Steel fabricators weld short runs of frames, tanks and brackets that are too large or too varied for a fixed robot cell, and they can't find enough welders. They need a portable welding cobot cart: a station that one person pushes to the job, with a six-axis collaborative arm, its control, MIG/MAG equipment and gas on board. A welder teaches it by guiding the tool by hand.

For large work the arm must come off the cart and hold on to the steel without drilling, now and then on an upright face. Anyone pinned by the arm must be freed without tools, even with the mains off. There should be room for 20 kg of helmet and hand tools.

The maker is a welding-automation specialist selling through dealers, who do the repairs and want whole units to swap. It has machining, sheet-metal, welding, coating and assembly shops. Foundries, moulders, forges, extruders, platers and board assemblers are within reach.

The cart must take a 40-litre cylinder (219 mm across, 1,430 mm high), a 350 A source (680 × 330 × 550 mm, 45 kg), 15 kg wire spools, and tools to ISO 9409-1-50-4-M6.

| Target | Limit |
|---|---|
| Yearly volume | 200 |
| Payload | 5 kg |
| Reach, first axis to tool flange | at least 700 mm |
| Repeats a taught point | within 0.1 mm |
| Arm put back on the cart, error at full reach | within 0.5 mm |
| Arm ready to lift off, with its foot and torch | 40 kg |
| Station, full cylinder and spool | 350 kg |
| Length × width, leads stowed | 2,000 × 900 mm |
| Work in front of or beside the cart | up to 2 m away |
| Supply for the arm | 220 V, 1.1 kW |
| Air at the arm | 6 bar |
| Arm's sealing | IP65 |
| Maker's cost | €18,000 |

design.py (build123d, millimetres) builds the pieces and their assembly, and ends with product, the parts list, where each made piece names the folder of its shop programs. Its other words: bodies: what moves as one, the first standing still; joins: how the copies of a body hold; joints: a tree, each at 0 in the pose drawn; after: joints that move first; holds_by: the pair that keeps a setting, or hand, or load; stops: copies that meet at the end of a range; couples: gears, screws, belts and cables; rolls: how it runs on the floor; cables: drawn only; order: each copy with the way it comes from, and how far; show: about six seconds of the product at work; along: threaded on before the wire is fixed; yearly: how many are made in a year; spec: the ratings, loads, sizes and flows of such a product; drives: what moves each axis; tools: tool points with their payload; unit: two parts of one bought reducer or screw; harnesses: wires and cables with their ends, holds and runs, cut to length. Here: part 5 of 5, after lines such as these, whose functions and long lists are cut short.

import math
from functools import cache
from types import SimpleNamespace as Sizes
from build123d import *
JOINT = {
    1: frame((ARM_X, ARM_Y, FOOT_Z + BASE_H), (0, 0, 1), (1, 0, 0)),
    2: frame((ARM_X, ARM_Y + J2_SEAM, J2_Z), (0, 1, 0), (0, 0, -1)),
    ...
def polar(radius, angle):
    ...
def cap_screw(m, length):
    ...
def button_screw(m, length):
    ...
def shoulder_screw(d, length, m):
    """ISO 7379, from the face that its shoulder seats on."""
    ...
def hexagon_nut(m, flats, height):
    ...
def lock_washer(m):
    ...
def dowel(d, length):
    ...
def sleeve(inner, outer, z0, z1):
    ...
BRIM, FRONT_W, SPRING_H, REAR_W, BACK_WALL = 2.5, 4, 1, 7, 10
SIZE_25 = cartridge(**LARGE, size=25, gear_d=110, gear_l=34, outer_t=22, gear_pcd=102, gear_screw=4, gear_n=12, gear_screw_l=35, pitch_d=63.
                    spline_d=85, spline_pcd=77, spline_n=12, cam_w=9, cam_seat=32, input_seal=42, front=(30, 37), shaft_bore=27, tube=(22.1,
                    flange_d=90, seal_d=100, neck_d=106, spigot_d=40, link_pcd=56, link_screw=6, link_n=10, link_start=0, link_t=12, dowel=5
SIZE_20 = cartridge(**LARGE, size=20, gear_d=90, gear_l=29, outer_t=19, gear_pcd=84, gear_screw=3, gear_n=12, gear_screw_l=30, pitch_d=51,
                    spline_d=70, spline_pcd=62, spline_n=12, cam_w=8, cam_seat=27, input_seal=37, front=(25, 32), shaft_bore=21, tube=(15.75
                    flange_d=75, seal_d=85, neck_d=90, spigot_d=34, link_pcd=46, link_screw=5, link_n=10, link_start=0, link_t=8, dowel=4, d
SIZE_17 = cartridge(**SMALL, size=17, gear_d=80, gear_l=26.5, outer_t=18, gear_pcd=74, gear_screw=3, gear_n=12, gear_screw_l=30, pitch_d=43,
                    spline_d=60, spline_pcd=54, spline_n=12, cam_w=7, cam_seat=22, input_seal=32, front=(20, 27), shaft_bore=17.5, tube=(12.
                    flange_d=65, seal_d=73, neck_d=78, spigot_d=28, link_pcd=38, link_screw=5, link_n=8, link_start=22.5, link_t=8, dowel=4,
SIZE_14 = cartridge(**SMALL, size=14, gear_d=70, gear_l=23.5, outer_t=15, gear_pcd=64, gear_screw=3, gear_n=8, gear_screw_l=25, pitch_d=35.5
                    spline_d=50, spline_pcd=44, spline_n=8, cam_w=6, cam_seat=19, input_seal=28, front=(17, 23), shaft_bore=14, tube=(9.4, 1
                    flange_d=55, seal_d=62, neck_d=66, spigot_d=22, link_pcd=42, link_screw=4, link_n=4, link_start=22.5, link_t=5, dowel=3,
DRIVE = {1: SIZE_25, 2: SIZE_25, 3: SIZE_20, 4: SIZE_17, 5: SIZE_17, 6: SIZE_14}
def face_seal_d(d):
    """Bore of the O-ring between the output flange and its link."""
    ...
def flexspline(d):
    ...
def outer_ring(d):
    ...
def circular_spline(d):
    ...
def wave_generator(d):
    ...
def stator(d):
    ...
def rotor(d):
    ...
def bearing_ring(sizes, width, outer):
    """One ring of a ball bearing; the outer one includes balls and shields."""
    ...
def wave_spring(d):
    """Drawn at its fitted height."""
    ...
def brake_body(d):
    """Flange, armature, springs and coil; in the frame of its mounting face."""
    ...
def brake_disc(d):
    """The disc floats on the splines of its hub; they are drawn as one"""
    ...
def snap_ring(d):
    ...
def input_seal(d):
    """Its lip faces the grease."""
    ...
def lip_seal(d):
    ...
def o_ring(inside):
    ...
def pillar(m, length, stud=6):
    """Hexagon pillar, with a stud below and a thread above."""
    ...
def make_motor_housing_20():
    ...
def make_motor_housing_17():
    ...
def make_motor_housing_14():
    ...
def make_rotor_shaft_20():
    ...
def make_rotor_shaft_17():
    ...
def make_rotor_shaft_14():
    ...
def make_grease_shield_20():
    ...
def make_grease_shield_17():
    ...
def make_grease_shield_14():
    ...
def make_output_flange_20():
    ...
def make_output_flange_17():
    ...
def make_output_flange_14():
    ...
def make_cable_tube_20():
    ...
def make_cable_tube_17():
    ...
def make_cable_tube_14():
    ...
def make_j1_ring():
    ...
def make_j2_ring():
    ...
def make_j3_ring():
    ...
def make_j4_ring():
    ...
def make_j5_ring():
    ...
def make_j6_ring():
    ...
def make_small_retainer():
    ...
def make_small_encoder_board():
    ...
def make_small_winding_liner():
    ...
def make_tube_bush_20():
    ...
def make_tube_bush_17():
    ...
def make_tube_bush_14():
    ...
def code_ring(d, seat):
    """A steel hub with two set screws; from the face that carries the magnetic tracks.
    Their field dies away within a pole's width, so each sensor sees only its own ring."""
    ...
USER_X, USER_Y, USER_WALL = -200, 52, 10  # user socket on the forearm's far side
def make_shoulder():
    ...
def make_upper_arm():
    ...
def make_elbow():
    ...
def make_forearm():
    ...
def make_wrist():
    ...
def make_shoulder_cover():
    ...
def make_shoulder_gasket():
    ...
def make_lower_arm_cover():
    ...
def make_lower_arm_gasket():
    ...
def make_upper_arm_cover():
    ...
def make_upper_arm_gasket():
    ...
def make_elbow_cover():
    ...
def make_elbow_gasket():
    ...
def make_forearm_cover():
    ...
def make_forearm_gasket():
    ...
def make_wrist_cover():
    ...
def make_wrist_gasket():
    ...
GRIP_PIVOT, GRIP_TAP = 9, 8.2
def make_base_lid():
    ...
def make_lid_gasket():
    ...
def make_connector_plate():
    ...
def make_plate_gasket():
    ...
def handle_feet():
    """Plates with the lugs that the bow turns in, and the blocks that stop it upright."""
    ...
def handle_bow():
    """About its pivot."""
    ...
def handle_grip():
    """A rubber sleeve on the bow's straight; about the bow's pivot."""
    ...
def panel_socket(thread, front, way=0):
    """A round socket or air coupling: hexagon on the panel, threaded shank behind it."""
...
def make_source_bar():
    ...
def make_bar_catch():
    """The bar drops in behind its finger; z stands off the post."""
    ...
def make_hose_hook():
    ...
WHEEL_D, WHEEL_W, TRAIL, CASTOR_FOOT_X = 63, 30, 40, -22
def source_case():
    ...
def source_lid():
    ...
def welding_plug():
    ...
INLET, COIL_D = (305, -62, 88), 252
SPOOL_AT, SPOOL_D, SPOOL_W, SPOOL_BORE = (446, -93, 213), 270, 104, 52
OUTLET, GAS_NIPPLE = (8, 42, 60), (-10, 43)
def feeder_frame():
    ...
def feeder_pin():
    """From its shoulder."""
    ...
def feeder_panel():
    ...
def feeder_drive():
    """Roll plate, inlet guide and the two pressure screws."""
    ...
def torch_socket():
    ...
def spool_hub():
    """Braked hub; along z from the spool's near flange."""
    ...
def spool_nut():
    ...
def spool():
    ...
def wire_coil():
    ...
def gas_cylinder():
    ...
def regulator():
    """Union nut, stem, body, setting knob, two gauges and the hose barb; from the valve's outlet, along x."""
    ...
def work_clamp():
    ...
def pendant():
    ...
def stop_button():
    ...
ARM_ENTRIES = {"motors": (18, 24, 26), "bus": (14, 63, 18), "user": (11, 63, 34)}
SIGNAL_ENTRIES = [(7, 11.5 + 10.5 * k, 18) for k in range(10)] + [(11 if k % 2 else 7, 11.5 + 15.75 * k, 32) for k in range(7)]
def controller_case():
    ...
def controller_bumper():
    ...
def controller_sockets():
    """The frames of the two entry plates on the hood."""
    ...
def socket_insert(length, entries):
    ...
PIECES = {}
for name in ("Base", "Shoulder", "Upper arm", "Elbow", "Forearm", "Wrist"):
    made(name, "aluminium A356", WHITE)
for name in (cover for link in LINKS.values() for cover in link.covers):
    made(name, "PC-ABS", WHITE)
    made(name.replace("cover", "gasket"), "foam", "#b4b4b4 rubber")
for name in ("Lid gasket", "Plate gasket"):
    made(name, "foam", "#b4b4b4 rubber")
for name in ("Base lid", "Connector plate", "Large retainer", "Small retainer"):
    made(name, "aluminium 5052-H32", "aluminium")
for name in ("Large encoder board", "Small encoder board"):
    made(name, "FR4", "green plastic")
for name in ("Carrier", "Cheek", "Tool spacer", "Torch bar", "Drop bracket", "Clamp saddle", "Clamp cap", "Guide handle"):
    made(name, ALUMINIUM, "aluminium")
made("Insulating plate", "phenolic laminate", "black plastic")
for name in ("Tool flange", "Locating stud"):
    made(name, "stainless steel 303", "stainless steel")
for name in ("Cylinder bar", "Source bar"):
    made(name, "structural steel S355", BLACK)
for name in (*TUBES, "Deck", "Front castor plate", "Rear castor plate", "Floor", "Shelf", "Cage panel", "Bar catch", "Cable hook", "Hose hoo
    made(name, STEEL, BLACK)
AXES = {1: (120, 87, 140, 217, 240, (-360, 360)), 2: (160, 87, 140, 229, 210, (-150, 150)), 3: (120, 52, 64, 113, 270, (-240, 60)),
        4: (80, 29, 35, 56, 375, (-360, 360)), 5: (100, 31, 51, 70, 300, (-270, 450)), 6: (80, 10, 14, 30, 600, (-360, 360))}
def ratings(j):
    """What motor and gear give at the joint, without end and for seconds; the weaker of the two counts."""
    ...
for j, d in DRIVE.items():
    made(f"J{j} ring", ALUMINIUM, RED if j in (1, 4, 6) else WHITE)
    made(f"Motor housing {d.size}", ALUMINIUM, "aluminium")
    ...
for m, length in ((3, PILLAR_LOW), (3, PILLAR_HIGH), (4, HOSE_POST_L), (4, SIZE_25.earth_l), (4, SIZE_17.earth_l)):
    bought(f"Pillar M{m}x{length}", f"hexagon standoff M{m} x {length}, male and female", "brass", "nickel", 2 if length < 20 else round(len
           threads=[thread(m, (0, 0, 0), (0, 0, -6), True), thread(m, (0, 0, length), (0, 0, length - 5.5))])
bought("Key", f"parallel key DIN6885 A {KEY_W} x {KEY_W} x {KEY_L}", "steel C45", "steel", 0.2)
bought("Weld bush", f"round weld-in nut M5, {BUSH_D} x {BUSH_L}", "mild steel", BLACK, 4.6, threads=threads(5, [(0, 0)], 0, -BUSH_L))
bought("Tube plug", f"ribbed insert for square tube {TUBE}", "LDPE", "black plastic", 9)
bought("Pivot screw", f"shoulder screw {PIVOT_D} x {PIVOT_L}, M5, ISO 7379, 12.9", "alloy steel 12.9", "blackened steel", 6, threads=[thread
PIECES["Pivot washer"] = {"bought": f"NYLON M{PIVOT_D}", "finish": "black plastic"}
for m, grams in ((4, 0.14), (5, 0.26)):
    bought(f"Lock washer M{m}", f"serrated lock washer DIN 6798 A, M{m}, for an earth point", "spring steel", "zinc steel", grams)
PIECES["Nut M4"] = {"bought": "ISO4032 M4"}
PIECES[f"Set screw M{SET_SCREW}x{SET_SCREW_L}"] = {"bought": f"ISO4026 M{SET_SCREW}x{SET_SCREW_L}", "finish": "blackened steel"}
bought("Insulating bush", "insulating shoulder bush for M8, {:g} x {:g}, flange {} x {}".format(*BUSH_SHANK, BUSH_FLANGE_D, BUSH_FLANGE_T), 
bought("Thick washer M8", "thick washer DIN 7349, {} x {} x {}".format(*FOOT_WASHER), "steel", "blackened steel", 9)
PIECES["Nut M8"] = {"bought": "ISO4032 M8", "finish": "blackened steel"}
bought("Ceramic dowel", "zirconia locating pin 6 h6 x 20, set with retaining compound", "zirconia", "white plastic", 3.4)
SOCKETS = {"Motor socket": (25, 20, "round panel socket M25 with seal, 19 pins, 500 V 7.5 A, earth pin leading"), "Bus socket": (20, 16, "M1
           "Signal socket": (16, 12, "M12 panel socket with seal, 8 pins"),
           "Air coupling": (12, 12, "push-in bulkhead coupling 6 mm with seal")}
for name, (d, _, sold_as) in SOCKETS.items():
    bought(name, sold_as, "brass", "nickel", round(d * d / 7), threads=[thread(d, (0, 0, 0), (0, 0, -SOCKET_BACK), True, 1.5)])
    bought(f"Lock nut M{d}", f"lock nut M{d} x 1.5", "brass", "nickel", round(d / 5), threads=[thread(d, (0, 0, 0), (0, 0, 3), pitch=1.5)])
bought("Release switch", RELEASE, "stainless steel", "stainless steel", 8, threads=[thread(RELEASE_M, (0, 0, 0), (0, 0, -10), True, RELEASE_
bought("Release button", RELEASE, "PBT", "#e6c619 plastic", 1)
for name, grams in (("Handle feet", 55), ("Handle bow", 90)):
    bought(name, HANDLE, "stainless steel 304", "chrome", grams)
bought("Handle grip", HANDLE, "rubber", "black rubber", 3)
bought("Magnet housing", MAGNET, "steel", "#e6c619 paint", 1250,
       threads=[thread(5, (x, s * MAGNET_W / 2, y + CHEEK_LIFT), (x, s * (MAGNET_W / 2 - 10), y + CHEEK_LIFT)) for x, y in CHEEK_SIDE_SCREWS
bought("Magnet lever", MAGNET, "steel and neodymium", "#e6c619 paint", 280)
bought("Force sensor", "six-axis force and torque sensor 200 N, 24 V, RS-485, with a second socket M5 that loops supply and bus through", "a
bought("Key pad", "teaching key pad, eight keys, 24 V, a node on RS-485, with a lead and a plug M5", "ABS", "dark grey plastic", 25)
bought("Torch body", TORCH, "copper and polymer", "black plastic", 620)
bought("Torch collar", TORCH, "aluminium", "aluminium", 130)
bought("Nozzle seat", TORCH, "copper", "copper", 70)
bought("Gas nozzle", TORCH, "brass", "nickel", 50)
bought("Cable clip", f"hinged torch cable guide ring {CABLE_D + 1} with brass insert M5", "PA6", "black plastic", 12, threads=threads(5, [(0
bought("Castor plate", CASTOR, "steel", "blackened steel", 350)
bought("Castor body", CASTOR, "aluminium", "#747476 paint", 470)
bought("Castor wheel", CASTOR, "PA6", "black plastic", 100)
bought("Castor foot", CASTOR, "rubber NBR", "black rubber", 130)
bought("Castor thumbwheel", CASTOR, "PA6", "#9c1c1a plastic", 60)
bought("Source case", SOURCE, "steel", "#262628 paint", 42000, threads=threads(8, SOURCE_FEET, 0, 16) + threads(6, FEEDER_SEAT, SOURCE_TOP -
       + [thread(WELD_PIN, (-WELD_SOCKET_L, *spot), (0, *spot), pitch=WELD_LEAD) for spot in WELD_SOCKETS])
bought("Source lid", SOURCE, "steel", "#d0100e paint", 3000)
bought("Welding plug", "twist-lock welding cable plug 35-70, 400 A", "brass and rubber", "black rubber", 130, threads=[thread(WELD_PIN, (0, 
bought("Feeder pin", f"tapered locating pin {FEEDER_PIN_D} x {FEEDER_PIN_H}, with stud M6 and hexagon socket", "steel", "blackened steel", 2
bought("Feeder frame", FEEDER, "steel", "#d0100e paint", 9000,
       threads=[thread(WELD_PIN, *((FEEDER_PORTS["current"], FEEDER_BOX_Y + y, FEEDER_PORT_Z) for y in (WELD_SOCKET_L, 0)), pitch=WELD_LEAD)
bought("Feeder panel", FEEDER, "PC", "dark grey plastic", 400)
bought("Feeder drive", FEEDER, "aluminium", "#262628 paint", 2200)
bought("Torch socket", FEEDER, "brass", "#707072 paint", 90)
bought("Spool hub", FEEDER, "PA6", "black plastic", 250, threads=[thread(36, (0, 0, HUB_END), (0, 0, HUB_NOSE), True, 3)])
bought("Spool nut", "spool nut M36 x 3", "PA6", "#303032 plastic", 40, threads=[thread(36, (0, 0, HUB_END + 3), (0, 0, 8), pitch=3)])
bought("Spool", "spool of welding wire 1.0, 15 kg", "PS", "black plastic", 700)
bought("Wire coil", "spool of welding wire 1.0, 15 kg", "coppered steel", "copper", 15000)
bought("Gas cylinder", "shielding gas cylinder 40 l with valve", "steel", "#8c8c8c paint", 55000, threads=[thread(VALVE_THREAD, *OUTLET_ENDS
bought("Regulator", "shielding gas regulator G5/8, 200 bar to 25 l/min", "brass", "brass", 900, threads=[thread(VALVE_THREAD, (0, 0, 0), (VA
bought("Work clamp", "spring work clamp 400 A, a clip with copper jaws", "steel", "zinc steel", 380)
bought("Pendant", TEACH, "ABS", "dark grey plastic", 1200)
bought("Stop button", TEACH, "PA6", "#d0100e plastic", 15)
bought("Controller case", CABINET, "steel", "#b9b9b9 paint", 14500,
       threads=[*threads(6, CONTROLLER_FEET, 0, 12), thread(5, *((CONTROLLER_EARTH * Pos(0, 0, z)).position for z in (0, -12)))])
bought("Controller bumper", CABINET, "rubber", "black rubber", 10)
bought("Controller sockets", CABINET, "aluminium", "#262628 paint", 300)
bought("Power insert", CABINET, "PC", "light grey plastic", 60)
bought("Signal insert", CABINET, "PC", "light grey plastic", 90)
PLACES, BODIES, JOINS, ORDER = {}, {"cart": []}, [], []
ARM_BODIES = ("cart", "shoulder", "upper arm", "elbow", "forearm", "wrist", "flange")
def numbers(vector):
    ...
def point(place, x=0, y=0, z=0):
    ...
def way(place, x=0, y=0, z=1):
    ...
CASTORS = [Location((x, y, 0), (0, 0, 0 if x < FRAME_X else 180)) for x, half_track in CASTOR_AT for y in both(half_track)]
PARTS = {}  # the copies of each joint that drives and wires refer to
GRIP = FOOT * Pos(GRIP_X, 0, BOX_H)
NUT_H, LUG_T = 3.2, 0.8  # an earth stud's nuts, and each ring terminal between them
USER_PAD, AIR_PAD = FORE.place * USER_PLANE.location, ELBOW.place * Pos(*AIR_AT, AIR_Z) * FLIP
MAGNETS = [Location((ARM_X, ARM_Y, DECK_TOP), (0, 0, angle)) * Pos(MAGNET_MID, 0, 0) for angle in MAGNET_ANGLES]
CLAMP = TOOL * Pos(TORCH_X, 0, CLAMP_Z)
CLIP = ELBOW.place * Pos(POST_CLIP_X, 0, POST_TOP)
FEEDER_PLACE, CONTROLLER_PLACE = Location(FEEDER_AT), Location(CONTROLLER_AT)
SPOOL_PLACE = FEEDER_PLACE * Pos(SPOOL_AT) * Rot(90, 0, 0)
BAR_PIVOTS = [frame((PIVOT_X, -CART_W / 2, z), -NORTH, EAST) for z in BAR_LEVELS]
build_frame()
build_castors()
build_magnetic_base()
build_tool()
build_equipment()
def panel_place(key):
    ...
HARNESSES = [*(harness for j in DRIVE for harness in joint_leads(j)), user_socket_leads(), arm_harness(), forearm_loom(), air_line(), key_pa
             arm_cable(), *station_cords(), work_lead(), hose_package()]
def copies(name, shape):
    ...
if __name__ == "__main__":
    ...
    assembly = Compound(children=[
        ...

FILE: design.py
        *copies("O-ring 25", o_ring(SIZE_25.gear_d)),  # O-ring 25
        *copies("J1 ring", make_j1_ring()),  # J1 ring
        *copies("Screw M2.5x20", cap_screw(2.5, 20)),  # Screw M2.5x20
        *copies("Lip seal 25", lip_seal(SIZE_25)),  # Lip seal 25
        *copies("Flange O-ring 25", o_ring(face_seal_d(SIZE_25))),  # Flange O-ring 25
        *copies("Shoulder", make_shoulder()),  # Shoulder
        *copies("Screw M6x20", cap_screw(6, 20)),  # Screw M6x20
        *copies("Pillar M4x35", pillar(4, 35)),  # Pillar M4x35
        *copies("J2 flexspline", flexspline(DRIVE[2])),  # J2 flexspline
        *copies("J2 outer ring", outer_ring(DRIVE[2])),  # J2 outer ring
        *copies("J2 circular spline", circular_spline(DRIVE[2])),  # J2 circular spline
        *copies("J2 wave generator", wave_generator(DRIVE[2])),  # J2 wave generator
        *copies("J2 ring", make_j2_ring()),  # J2 ring
        *copies("Screw M2.5x25", cap_screw(2.5, 25)),  # Screw M2.5x25
        *copies("Upper arm", make_upper_arm()),  # Upper arm
        *copies("Motor housing 20", make_motor_housing_20()),  # Motor housing 20
        *copies("200 W motor stator", stator(SIZE_20)),  # 200 W motor stator
        *copies("Rotor shaft 20", make_rotor_shaft_20()),  # Rotor shaft 20
        *copies("200 W motor rotor", rotor(SIZE_20)),  # 200 W motor rotor
        *copies("Grease shield 20", make_grease_shield_20()),  # Grease shield 20
        *copies("Input seal 20", input_seal(SIZE_20)),  # Input seal 20
        *copies("J3 flexspline", flexspline(DRIVE[3])),  # J3 flexspline
        *copies("J3 outer ring", outer_ring(DRIVE[3])),  # J3 outer ring
        *copies("J3 circular spline", circular_spline(DRIVE[3])),  # J3 circular spline
        *copies("J3 wave generator", wave_generator(DRIVE[3])),  # J3 wave generator
        *copies("Bearing 6705 inner ring", bearing_ring(SIZE_20.front, FRONT_W, False)),  # Bearing 6705 inner ring
        *copies("Bearing 6705 outer ring", bearing_ring(SIZE_20.front, FRONT_W, True)),  # Bearing 6705 outer ring
        *copies("Wave spring 20", wave_spring(SIZE_20)),  # Wave spring 20
        *copies("Output flange 20", make_output_flange_20()),  # Output flange 20
        *copies("Cable tube 20", make_cable_tube_20()),  # Cable tube 20
        *copies("Dowel 4x10", dowel(4, 10)),  # Dowel 4x10
        *copies("Screw M3x12", cap_screw(3, 12)),  # Screw M3x12
        *copies("Output magnet ring 20", code_ring(SIZE_20, SIZE_20.tube_seat)),  # Output magnet ring 20
        *copies("Tube bush 20", make_tube_bush_20()),  # Tube bush 20
        *copies("Screw M3x30", cap_screw(3, 30)),  # Screw M3x30
        *copies("O-ring 20", o_ring(SIZE_20.gear_d)),  # O-ring 20
        *copies("J3 ring", make_j3_ring()),  # J3 ring
        *copies("Lip seal 20", lip_seal(SIZE_20)),  # Lip seal 20
        *copies("Flange O-ring 20", o_ring(face_seal_d(SIZE_20))),  # Flange O-ring 20
        *copies("Elbow", make_elbow()),  # Elbow
        *copies("Motor housing 17", make_motor_housing_17()),  # Motor housing 17
        *copies("Bearing 6805 inner ring", bearing_ring(SIZE_17.rear, REAR_W, False)),  # Bearing 6805 inner ring

        *copies("Bearing 6805 outer ring", bearing_ring(SIZE_17.rear, REAR_W, True)),  # Bearing 6805 outer ring
        *copies("Small winding liner", make_small_winding_liner()),  # Small winding liner
        *copies("100 W motor stator", stator(SIZE_17)),  # 100 W motor stator
        *copies("Rotor shaft 17", make_rotor_shaft_17()),  # Rotor shaft 17
        *copies("100 W motor rotor", rotor(SIZE_17)),  # 100 W motor rotor
        *copies("Grease shield 17", make_grease_shield_17()),  # Grease shield 17
        *copies("Input seal 17", input_seal(SIZE_17)),  # Input seal 17
        *copies("J4 flexspline", flexspline(DRIVE[4])),  # J4 flexspline
        *copies("J4 outer ring", outer_ring(DRIVE[4])),  # J4 outer ring
        *copies("J4 circular spline", circular_spline(DRIVE[4])),  # J4 circular spline
        *copies("J4 wave generator", wave_generator(DRIVE[4])),  # J4 wave generator
        *copies("Bearing 6704 inner ring", bearing_ring(SIZE_17.front, FRONT_W, False)),  # Bearing 6704 inner ring
        *copies("Bearing 6704 outer ring", bearing_ring(SIZE_17.front, FRONT_W, True)),  # Bearing 6704 outer ring
        *copies("Wave spring 17", wave_spring(SIZE_17)),  # Wave spring 17
        *copies("Output flange 17", make_output_flange_17()),  # Output flange 17
        *copies("Cable tube 17", make_cable_tube_17()),  # Cable tube 17
        *copies("Dowel 3x10", dowel(3, 10)),  # Dowel 3x10
        *copies("Small brake body", brake_body(SIZE_17)),  # Small brake body
        *copies("Small brake disc", brake_disc(SIZE_17)),  # Small brake disc
        *copies("Snap ring 22", snap_ring(SIZE_17)),  # Snap ring 22
        *copies("Small motor magnet ring", code_ring(SIZE_17, SIZE_17.magnet_seat)),  # Small motor magnet ring
        *copies("Small encoder board", make_small_encoder_board()),  # Small encoder board
        *copies("Output magnet ring 17", code_ring(SIZE_17, SIZE_17.tube_seat)),  # Output magnet ring 17
        *copies("Tube bush 17", make_tube_bush_17()),  # Tube bush 17
        *copies("Small retainer", make_small_retainer()),  # Small retainer
        *copies("O-ring 17", o_ring(SIZE_17.gear_d)),  # O-ring 17
        *copies("J4 ring", make_j4_ring()),  # J4 ring
        *copies("Lip seal 17", lip_seal(SIZE_17)),  # Lip seal 17
        *copies("Flange O-ring 17", o_ring(face_seal_d(SIZE_17))),  # Flange O-ring 17
        *copies("Forearm", make_forearm()),  # Forearm
        *copies("J5 flexspline", flexspline(DRIVE[5])),  # J5 flexspline
        *copies("J5 outer ring", outer_ring(DRIVE[5])),  # J5 outer ring
        *copies("J5 circular spline", circular_spline(DRIVE[5])),  # J5 circular spline
        *copies("J5 wave generator", wave_generator(DRIVE[5])),  # J5 wave generator
        *copies("J5 ring", make_j5_ring()),  # J5 ring
        *copies("Wrist", make_wrist()),  # Wrist
        *copies("Motor housing 14", make_motor_housing_14()),  # Motor housing 14
        *copies("Rotor shaft 14", make_rotor_shaft_14()),  # Rotor shaft 14
        *copies("Grease shield 14", make_grease_shield_14()),  # Grease shield 14
        *copies("Input seal 14", input_seal(SIZE_14)),  # Input seal 14
        *copies("J6 flexspline", flexspline(DRIVE[6])),  # J6 flexspline
        *copies("J6 outer ring", outer_ring(DRIVE[6])),  # J6 outer ring
        *copies("J6 circular spline", circular_spline(DRIVE[6])),  # J6 circular spline
        *copies("J6 wave generator", wave_generator(DRIVE[6])),  # J6 wave generator
        *copies("Bearing 6703 inner ring", bearing_ring(SIZE_14.front, FRONT_W, False)),  # Bearing 6703 inner ring
        *copies("Bearing 6703 outer ring", bearing_ring(SIZE_14.front, FRONT_W, True)),  # Bearing 6703 outer ring
        *copies("Wave spring 14", wave_spring(SIZE_14)),  # Wave spring 14
        *copies("Output flange 14", make_output_flange_14()),  # Output flange 14
        *copies("Cable tube 14", make_cable_tube_14()),  # Cable tube 14
        *copies("Output magnet ring 14", code_ring(SIZE_14, SIZE_14.tube_seat)),  # Output magnet ring 14
        *copies("Tube bush 14", make_tube_bush_14()),  # Tube bush 14
        *copies("Screw M3x25", cap_screw(3, 25)),  # Screw M3x25
        *copies("O-ring 14", o_ring(SIZE_14.gear_d)),  # O-ring 14
        *copies("J6 ring", make_j6_ring()),  # J6 ring
        *copies("Lip seal 14", lip_seal(SIZE_14)),  # Lip seal 14
        *copies("Flange O-ring 14", o_ring(face_seal_d(SIZE_14))),  # Flange O-ring 14
        *copies("Tool flange", make_tool_flange()),  # Tool flange
        *copies("Connector plate", make_connector_plate()),  # Connector plate
        *copies("Motor socket", panel_socket(25, 20)),  # Motor socket
        *copies("Lock nut M25", hexagon_nut(25, 29, 3)),  # Lock nut M25
        *copies("Bus socket", panel_socket(20, 16)),  # Bus socket
        *copies("Lock nut M20", hexagon_nut(20, 24, 3)),  # Lock nut M20
        *copies("Signal socket", panel_socket(16, 12)),  # Signal socket
        *copies("Lock nut M16", hexagon_nut(16, 20, 3)),  # Lock nut M16
        *copies("Air coupling", panel_socket(12, 12, 4)),  # Air coupling
        *copies("Lock nut M12", hexagon_nut(12, 16, 3)),  # Lock nut M12
        *copies("Button screw M4x16", button_screw(4, 16)),  # Button screw M4x16
        *copies("Button screw M4x6", button_screw(4, 6)),  # Button screw M4x6
        *copies("Lock washer M4", lock_washer(4)),  # Lock washer M4
        *copies("Nut M4", hexagon_nut(4, 7, NUT_H)),  # Nut M4
        *copies("Plate gasket", make_plate_gasket()),  # Plate gasket
        *copies("Button screw M3x8", button_screw(3, 8)),  # Button screw M3x8
        *copies("Shoulder gasket", make_shoulder_gasket()),  # Shoulder gasket
        *copies("Shoulder cover", make_shoulder_cover()),  # Shoulder cover
        *copies("Screw M3x10", cap_screw(3, 10)),  # Screw M3x10
        *copies("Lower arm gasket", make_lower_arm_gasket()),  # Lower arm gasket
        *copies("Lower arm cover", make_lower_arm_cover()),  # Lower arm cover
        *copies("Upper arm gasket", make_upper_arm_gasket()),  # Upper arm gasket
        *copies("Upper arm cover", make_upper_arm_cover()),  # Upper arm cover
        *copies("Elbow gasket", make_elbow_gasket()),  # Elbow gasket
        *copies("Elbow cover", make_elbow_cover()),  # Elbow cover
        *copies("Forearm gasket", make_forearm_gasket()),  # Forearm gasket
        *copies("Forearm cover", make_forearm_cover()),  # Forearm cover
        *copies("Wrist gasket", make_wrist_gasket()),  # Wrist gasket
        *copies("Wrist cover", make_wrist_cover()),  # Wrist cover
        *copies("Lid gasket", make_lid_gasket()),  # Lid gasket
        *copies("Base lid", make_base_lid()),  # Base lid
        *copies("Handle feet", handle_feet()),  # Handle feet
        *copies("Handle bow", handle_bow()),  # Handle bow
        *copies("Handle grip", handle_grip()),  # Handle grip
        *copies("Button screw M4x10", button_screw(4, 10)),  # Button screw M4x10
        *copies("Insulating bush", insulating_bush()),  # Insulating bush
        *copies("Screw M8x45", cap_screw(8, 45)),  # Screw M8x45
        *copies("Thick washer M8", sleeve(*FOOT_WASHER[:2], 0, FOOT_WASHER[2])),  # Thick washer M8
        *copies("Nut M8", hexagon_nut(8, *FOOT_NUT)),  # Nut M8
        *copies("Torch bar", make_torch_bar()),  # Torch bar
        *copies("Tool spacer", make_tool_spacer()),  # Tool spacer
        *copies("Dowel 6x28", dowel(6, 28)),  # Dowel 6x28
        *copies("Drop bracket", make_drop_bracket()),  # Drop bracket
        *copies("Clamp saddle", make_clamp_saddle()),  # Clamp saddle
        *copies("Screw M5x12", cap_screw(5, 12)),  # Screw M5x12
        *copies("Screw M6x30", cap_screw(6, 30)),  # Screw M6x30
        *copies("Force sensor", force_sensor()),  # Force sensor
        *copies("Screw M4x20", cap_screw(4, 20)),  # Screw M4x20
        *copies("Guide handle", make_guide_handle()),  # Guide handle
        *copies("Screw M4x30", cap_screw(4, 30)),  # Screw M4x30
        *copies("Screw M4x8", cap_screw(4, 8)),  # Screw M4x8
        *copies("Key pad", keypad()),  # Key pad
        *copies("Torch body", torch_body()),  # Torch body
        *copies("Torch collar", torch_collar()),  # Torch collar
        *copies("Nozzle seat", nozzle_seat()),  # Nozzle seat
        *copies("Gas nozzle", gas_nozzle()),  # Gas nozzle
        *copies("Clamp cap", make_clamp_cap()),  # Clamp cap
        *copies("Cable post", make_cable_post()),  # Cable post
        *copies("Cable clip", cable_clip()),  # Cable clip
        *copies("Button screw M4x12", button_screw(4, 12)),  # Button screw M4x12
        *copies("Controller case", controller_case()),  # Controller case
        *copies("Controller sockets", controller_sockets()),  # Controller sockets
        *copies("Power insert", socket_insert(78, ARM_ENTRIES.values())),  # Power insert
        *copies("Signal insert", socket_insert(118, SIGNAL_ENTRIES)),  # Signal insert
        *copies("Controller bumper", controller_bumper()),  # Controller bumper
        *copies("Screw M6x12", cap_screw(6, 12)),  # Screw M6x12
        *copies("Lock washer M5", lock_washer(5)),  # Lock washer M5
        *copies("Source case", source_case()),  # Source case
        *copies("Source lid", source_lid()),  # Source lid
        *copies("Screw M8x16", cap_screw(8, 16)),  # Screw M8x16
        *copies("Feeder frame", feeder_frame()),  # Feeder frame
        *copies("Feeder drive", feeder_drive()),  # Feeder drive
        *copies("Torch socket", torch_socket()),  # Torch socket
        *copies("Feeder panel", feeder_panel()),  # Feeder panel
        *copies("Spool hub", spool_hub()),  # Spool hub
        *copies("Spool", spool()),  # Spool
        *copies("Wire coil", wire_coil()),  # Wire coil
        *copies("Spool nut", spool_nut()),  # Spool nut
        *copies("Gas cylinder", gas_cylinder()),  # Gas cylinder
        *copies("Regulator", regulator()),  # Regulator
        *copies("Pendant", pendant()),  # Pendant
        *copies("Stop button", stop_button()),  # Stop button
        *copies("Pivot washer", sleeve(PIVOT_D + 0.4, 2 * PIVOT_D, 0, WASHER_T)),  # Pivot washer
        *copies("Cylinder bar", make_cylinder_bar()),  # Cylinder bar
        *copies("Pivot screw", shoulder_screw(PIVOT_D, PIVOT_L, 5)),  # Pivot screw
        *copies("Source bar", make_source_bar()),  # Source bar
        *copies("Hose hook", make_hose_hook()),  # Hose hook
        *copies("Feeder pin", feeder_pin()),  # Feeder pin
        *copies("Welding plug", welding_plug()),  # Welding plug
        *copies("Work clamp", work_clamp()),  # Work clamp
        *copies("Bar catch", make_bar_catch()),  # Bar catch
        *copies("Button screw M5x20", button_screw(5, 20)),  # Button screw M5x20
    ])

CLEAR_POSE = {1: {"handle": 90, "J3": -90}, 3: {"J1": 90}, 5: {"J6": 90}}

product = {
    "name": "Portable welding cobot cart",
    "yearly": 200,
    "pieces": PIECES,
    "bodies": BODIES,
    "joins": JOINS,
    "joints": [
        *[{"name": f"J{j}", "type": "hinge", "on": ARM_BODIES[j - 1], "moves": ARM_BODIES[j], "at": point(at), "axis": numbers(way(at)), "range": list(AXES[j][-1]),
           **({"after": CLEAR_POSE[j]} if j in CLEAR_POSE else {})} for j, at in JOINT.items()],
        {"name": "handle", "type": "hinge", "on": "cart", "moves": "handle", "at": point(GRIP, z=GRIP_PIVOT), "axis": [0, 1, 0], "range": [0, 90], "holds_by": ["Handle bow-1", "Handle feet-1"]},
        *[{"name": f"J{j} rotor", "type": "hinge", "on": ARM_BODIES[j - 1], "moves": f"J{j} rotor", "at": point(at), "axis": numbers(way(at))} for j, at in JOINT.items()],
        # Each lever turns half a turn between stops inside its magnet, which aren't drawn
        *[{"name": f"magnet {k}", "type": "hinge", "on": "cart", "moves": f"magnet lever {k}", "at": point(place), "axis": [0, 0, 1], "holds_by": [f"Magnet lever-{k}", f"Magnet housing-{k}"]}
          for k, place in enumerate(MAGNETS, 1)],
        *[{"name": f"swivel {k}", "type": "hinge", "on": "cart", "moves": f"castor {k}", "at": point(place), "axis": [0, 0, 1]} for k, place in enumerate(CASTORS, 1)],
        *[{"name": f"wheel {k}", "type": "hinge", "on": f"castor {k}", "moves": f"wheel {k}", "at": point(place, TRAIL, 0, WHEEL_D / 2), "axis": [0, 1, 0]} for k, place in enumerate(CASTORS, 1)],
        {"name": "spool", "type": "hinge", "on": "cart", "moves": "spool", "at": point(SPOOL_PLACE), "axis": [0, 1, 0], "holds_by": ["Spool hub-1", "Feeder frame-1"]},
        *[{"name": f"bar {k}", "type": "hinge", "on": "cart", "moves": f"bar {k}", "at": point(place), "axis": [0, -1, 0], "range": [0, swing], "holds_by": "hand"}
          for k, (place, swing) in enumerate(zip(BAR_PIVOTS, BAR_SWING), 1)],
    ],
    "stops": [*[{"joint": "handle", "at": angle, "between": ["Handle bow-1", "Handle feet-1"]} for angle in (0, 90)],
              *[{"joint": f"bar {k}", "at": 0, "between": [f"Cylinder bar-{k}", f"Bar catch-{k}"]} for k in (1, 2)]],
    # With the flexspline held, the circular spline turns with the wave generator, one turn in ratio + 1.
    "couples": [{"follows": f"J{j} rotor", "drive": f"J{j}", "ratio": AXES[j][0] + 1, "between": [PARTS[j].cam, PARTS[j].spline], "unit": True} for j in JOINT],
    "drives": [{"joint": f"J{j}", "by": [PARTS[j].stator, PARTS[j].rotor], **ratings(j), "brake": True} for j in JOINT],
    "tools": [{"on": "Tool flange-1", "at": point(TOOL), "payload_kg": 5}],
    "rolls": {"along": [1, 0, 0], "wheels": [[f"wheel {k}", f"Castor wheel-{k}"] for k in range(1, 5)]},
    # Supplies, all from the controller's cabinet (220 V, 5 A); the motor, bus and user cables lead from it to the base's sockets.
    #   Motor rail, 310 V DC, 1.1 kW: six drives in the cabinet. Each feeds three pins of the motor socket, 2.2 A (J1, J2), 1.3 A (J3) or 1.1 A (J4 to J6),
    #     up to 2.8 times that for seconds; the looms take them to the plug of each stator's leads. No board carries this rail.
    #   Earth: pin 19 goes to the stud on the connector plate, and from there, in AWG20 with a ring for each wire, to the earth pillars of all six housings.
    #     Each housing's flange and its seat are bare metal, and pass it on to casting and gear. The insulating plate keeps welding current off it. The frame has its own bond to the cabinet.
    #   Brake rail, 24 V, 1.4 A: pin 5 of the bus socket, from board to board. Each board switches its own coil, which has its freewheel diode.
    #   Release rail, 24 V, 0.9 A: pin 7 of the bus socket, from the cabinet's buffer battery, so it is live after a stop and without mains. Each of the three buttons
    #     on the base feeds the coil of J1, J2 or J3 through a diode, past the board's electronics; the stopped drives short their windings, so a freed link sinks slowly.
    #     For service, the boards of J4 to J6 have a button under their covers, which opens that one brake from the logic rail.
    #   Logic rail, 24 V, 0.4 A: pins 1 and 2 of the bus socket. Each board answers with both its angles on the screened RS-485 pair, pins 3 and 4 (screen: 6),
    #     which ends in 120 ohms on J6's board. The cabinet keeps the count of whole turns while the brakes are shut.
    #   User line, 24 V, 0.5 A: eight pins from the base to the forearm's socket: supply (1, 2), the tool's screened RS-485 pair (3, 4; screen 5) and a spare one (6, 7; screen 8).
    #     The outside lead takes pins 1 to 5 on to the force sensor, and the key pad plugs into the sensor's second socket.
    #   The stop button's two channels come by the pendant cable, end the arc over the source data cable, and start the drives' stop ramp. The cabinet's safety relay
    #     takes their enable and the brake rail away 0.8 s later (stop category 1); if the mains fail, the buffer battery holds logic and brake rails as long.
    #   Welding source, 380 V, 14.4 kVA: up to 350 A from its front socket by the hose package, feeder and torch cable to the arc, and back by the work lead.
    #     The package's control cable works the feeder's motor and gas valve; its hose brings the gas from the regulator, which goes on through the torch cable.
    "harnesses": HARNESSES,
    # The torch's own hose package (wire liner, gas and current) and the sensor's lead hang free outside the arm. While the torch is fitted and the feeder stands on the cart, the
    # controller keeps J1 within -20 and 60 degrees, J2 from leaning forward, and the wrist within a quarter turn each way; for farther work the feeder is lifted off its pins and set down beside the arm.
    "cables": [
        {"d": CABLE_D, "finish": "black rubber", "through": [
            ["cart", point(FEEDER_PLACE, *OUTLET), [-1, 0, 0]],
            ["cart", [513, 150, 795], [-0.65, -0.5, 0.57]],
            ["elbow", [358, -10, 912], [-0.66, -0.66, 0.36]],
            ["elbow", [216, -140, 965], [-0.78, -0.6, 0.17]],
            ["elbow", point(CLIP, 0, 0, CLIP_Z), [-1, 0, 0]],
            ["forearm", [-173, -120, 944], [-0.95, 0.2, -0.24]],
            ["wrist", [-323, -80, 880], [-0.66, 0.22, -0.72]],
            ["flange", point(CLAMP, 0, 0, TORCH_TOP), [0, 0, -1]]]},
        {"d": 4.5, "finish": "black rubber", "through": [
            ["forearm", point(USER_PAD, USER_X, 0, SOCKETS["Signal socket"][1]), [0, 1, 0]],
            ["forearm", [10, -85, 845], [1, 0, 0.2]],
            ["elbow", [100, -163, 915], [0.1, -0.2, 0.97]],
            ["elbow", [62, -160, 976], [-1, 0, 0]],
            ["forearm", [-40, -142, 968], [-0.92, 0.1, -0.36]],
            ["forearm", [-196, -128, 891], [-0.75, 0.4, -0.53]],
            ["flange", [-249, 30, 747], [0.15, 0.6, -0.78]],
            ["flange", point(TOOL, *polar(GLAND_R, GLAND_ANGLE), BAR_Z - 1.5), [*polar(-1, GLAND_ANGLE), 0]]]},
        {"d": 1, "finish": "copper", "through": [
            ["cart", point(FEEDER_PLACE, SPOOL_AT[0], INLET[1], SPOOL_AT[2] - COIL_D / 2 - 0.5), [-1, 0, 0]], ["cart", point(FEEDER_PLACE, *INLET), [-1, 0, 0]]]},
    ],
    "order": ORDER,
    "show": [
        {"move": {"J1": 24, "J2": 22, "J3": -4, "J4": -12, "J5": 8, "J6": 20}, "seconds": 1},
        {"move": {"J1": 26, "J2": 17, "J3": 30, "J5": 10, "J6": 21}, "seconds": 0.9},
        {"move": {"J1": 13, "J2": 15, "J3": 28, "J5": 14, "J6": 8, "spool": 70}, "seconds": 0.8, "steady": True},
        {"move": {"J1": -1, "J2": 11, "J3": 25, "J5": 17, "J6": -5, "spool": 145}, "seconds": 0.8, "steady": True},
        {"move": {"J1": -7, "J2": 8, "J3": 22, "J5": 19, "J6": -11, "spool": 180}, "seconds": 0.4, "steady": True},
        {"move": {"J1": -10, "J2": 20, "J3": -15, "J4": -30, "J5": 10, "J6": -40}, "seconds": 1.1},
        {"move": {f"J{j}": 0 for j in JOINT}, "seconds": 1},
    ],
    "spec": {"grams": 24000 + 285000, "volts": 220, "watts": 1100,
             "flows": [{"of": "air", "bar": 6, "in": point(panel_place("air")), "out": point(AIR_PAD), "bore": 4}]},
}
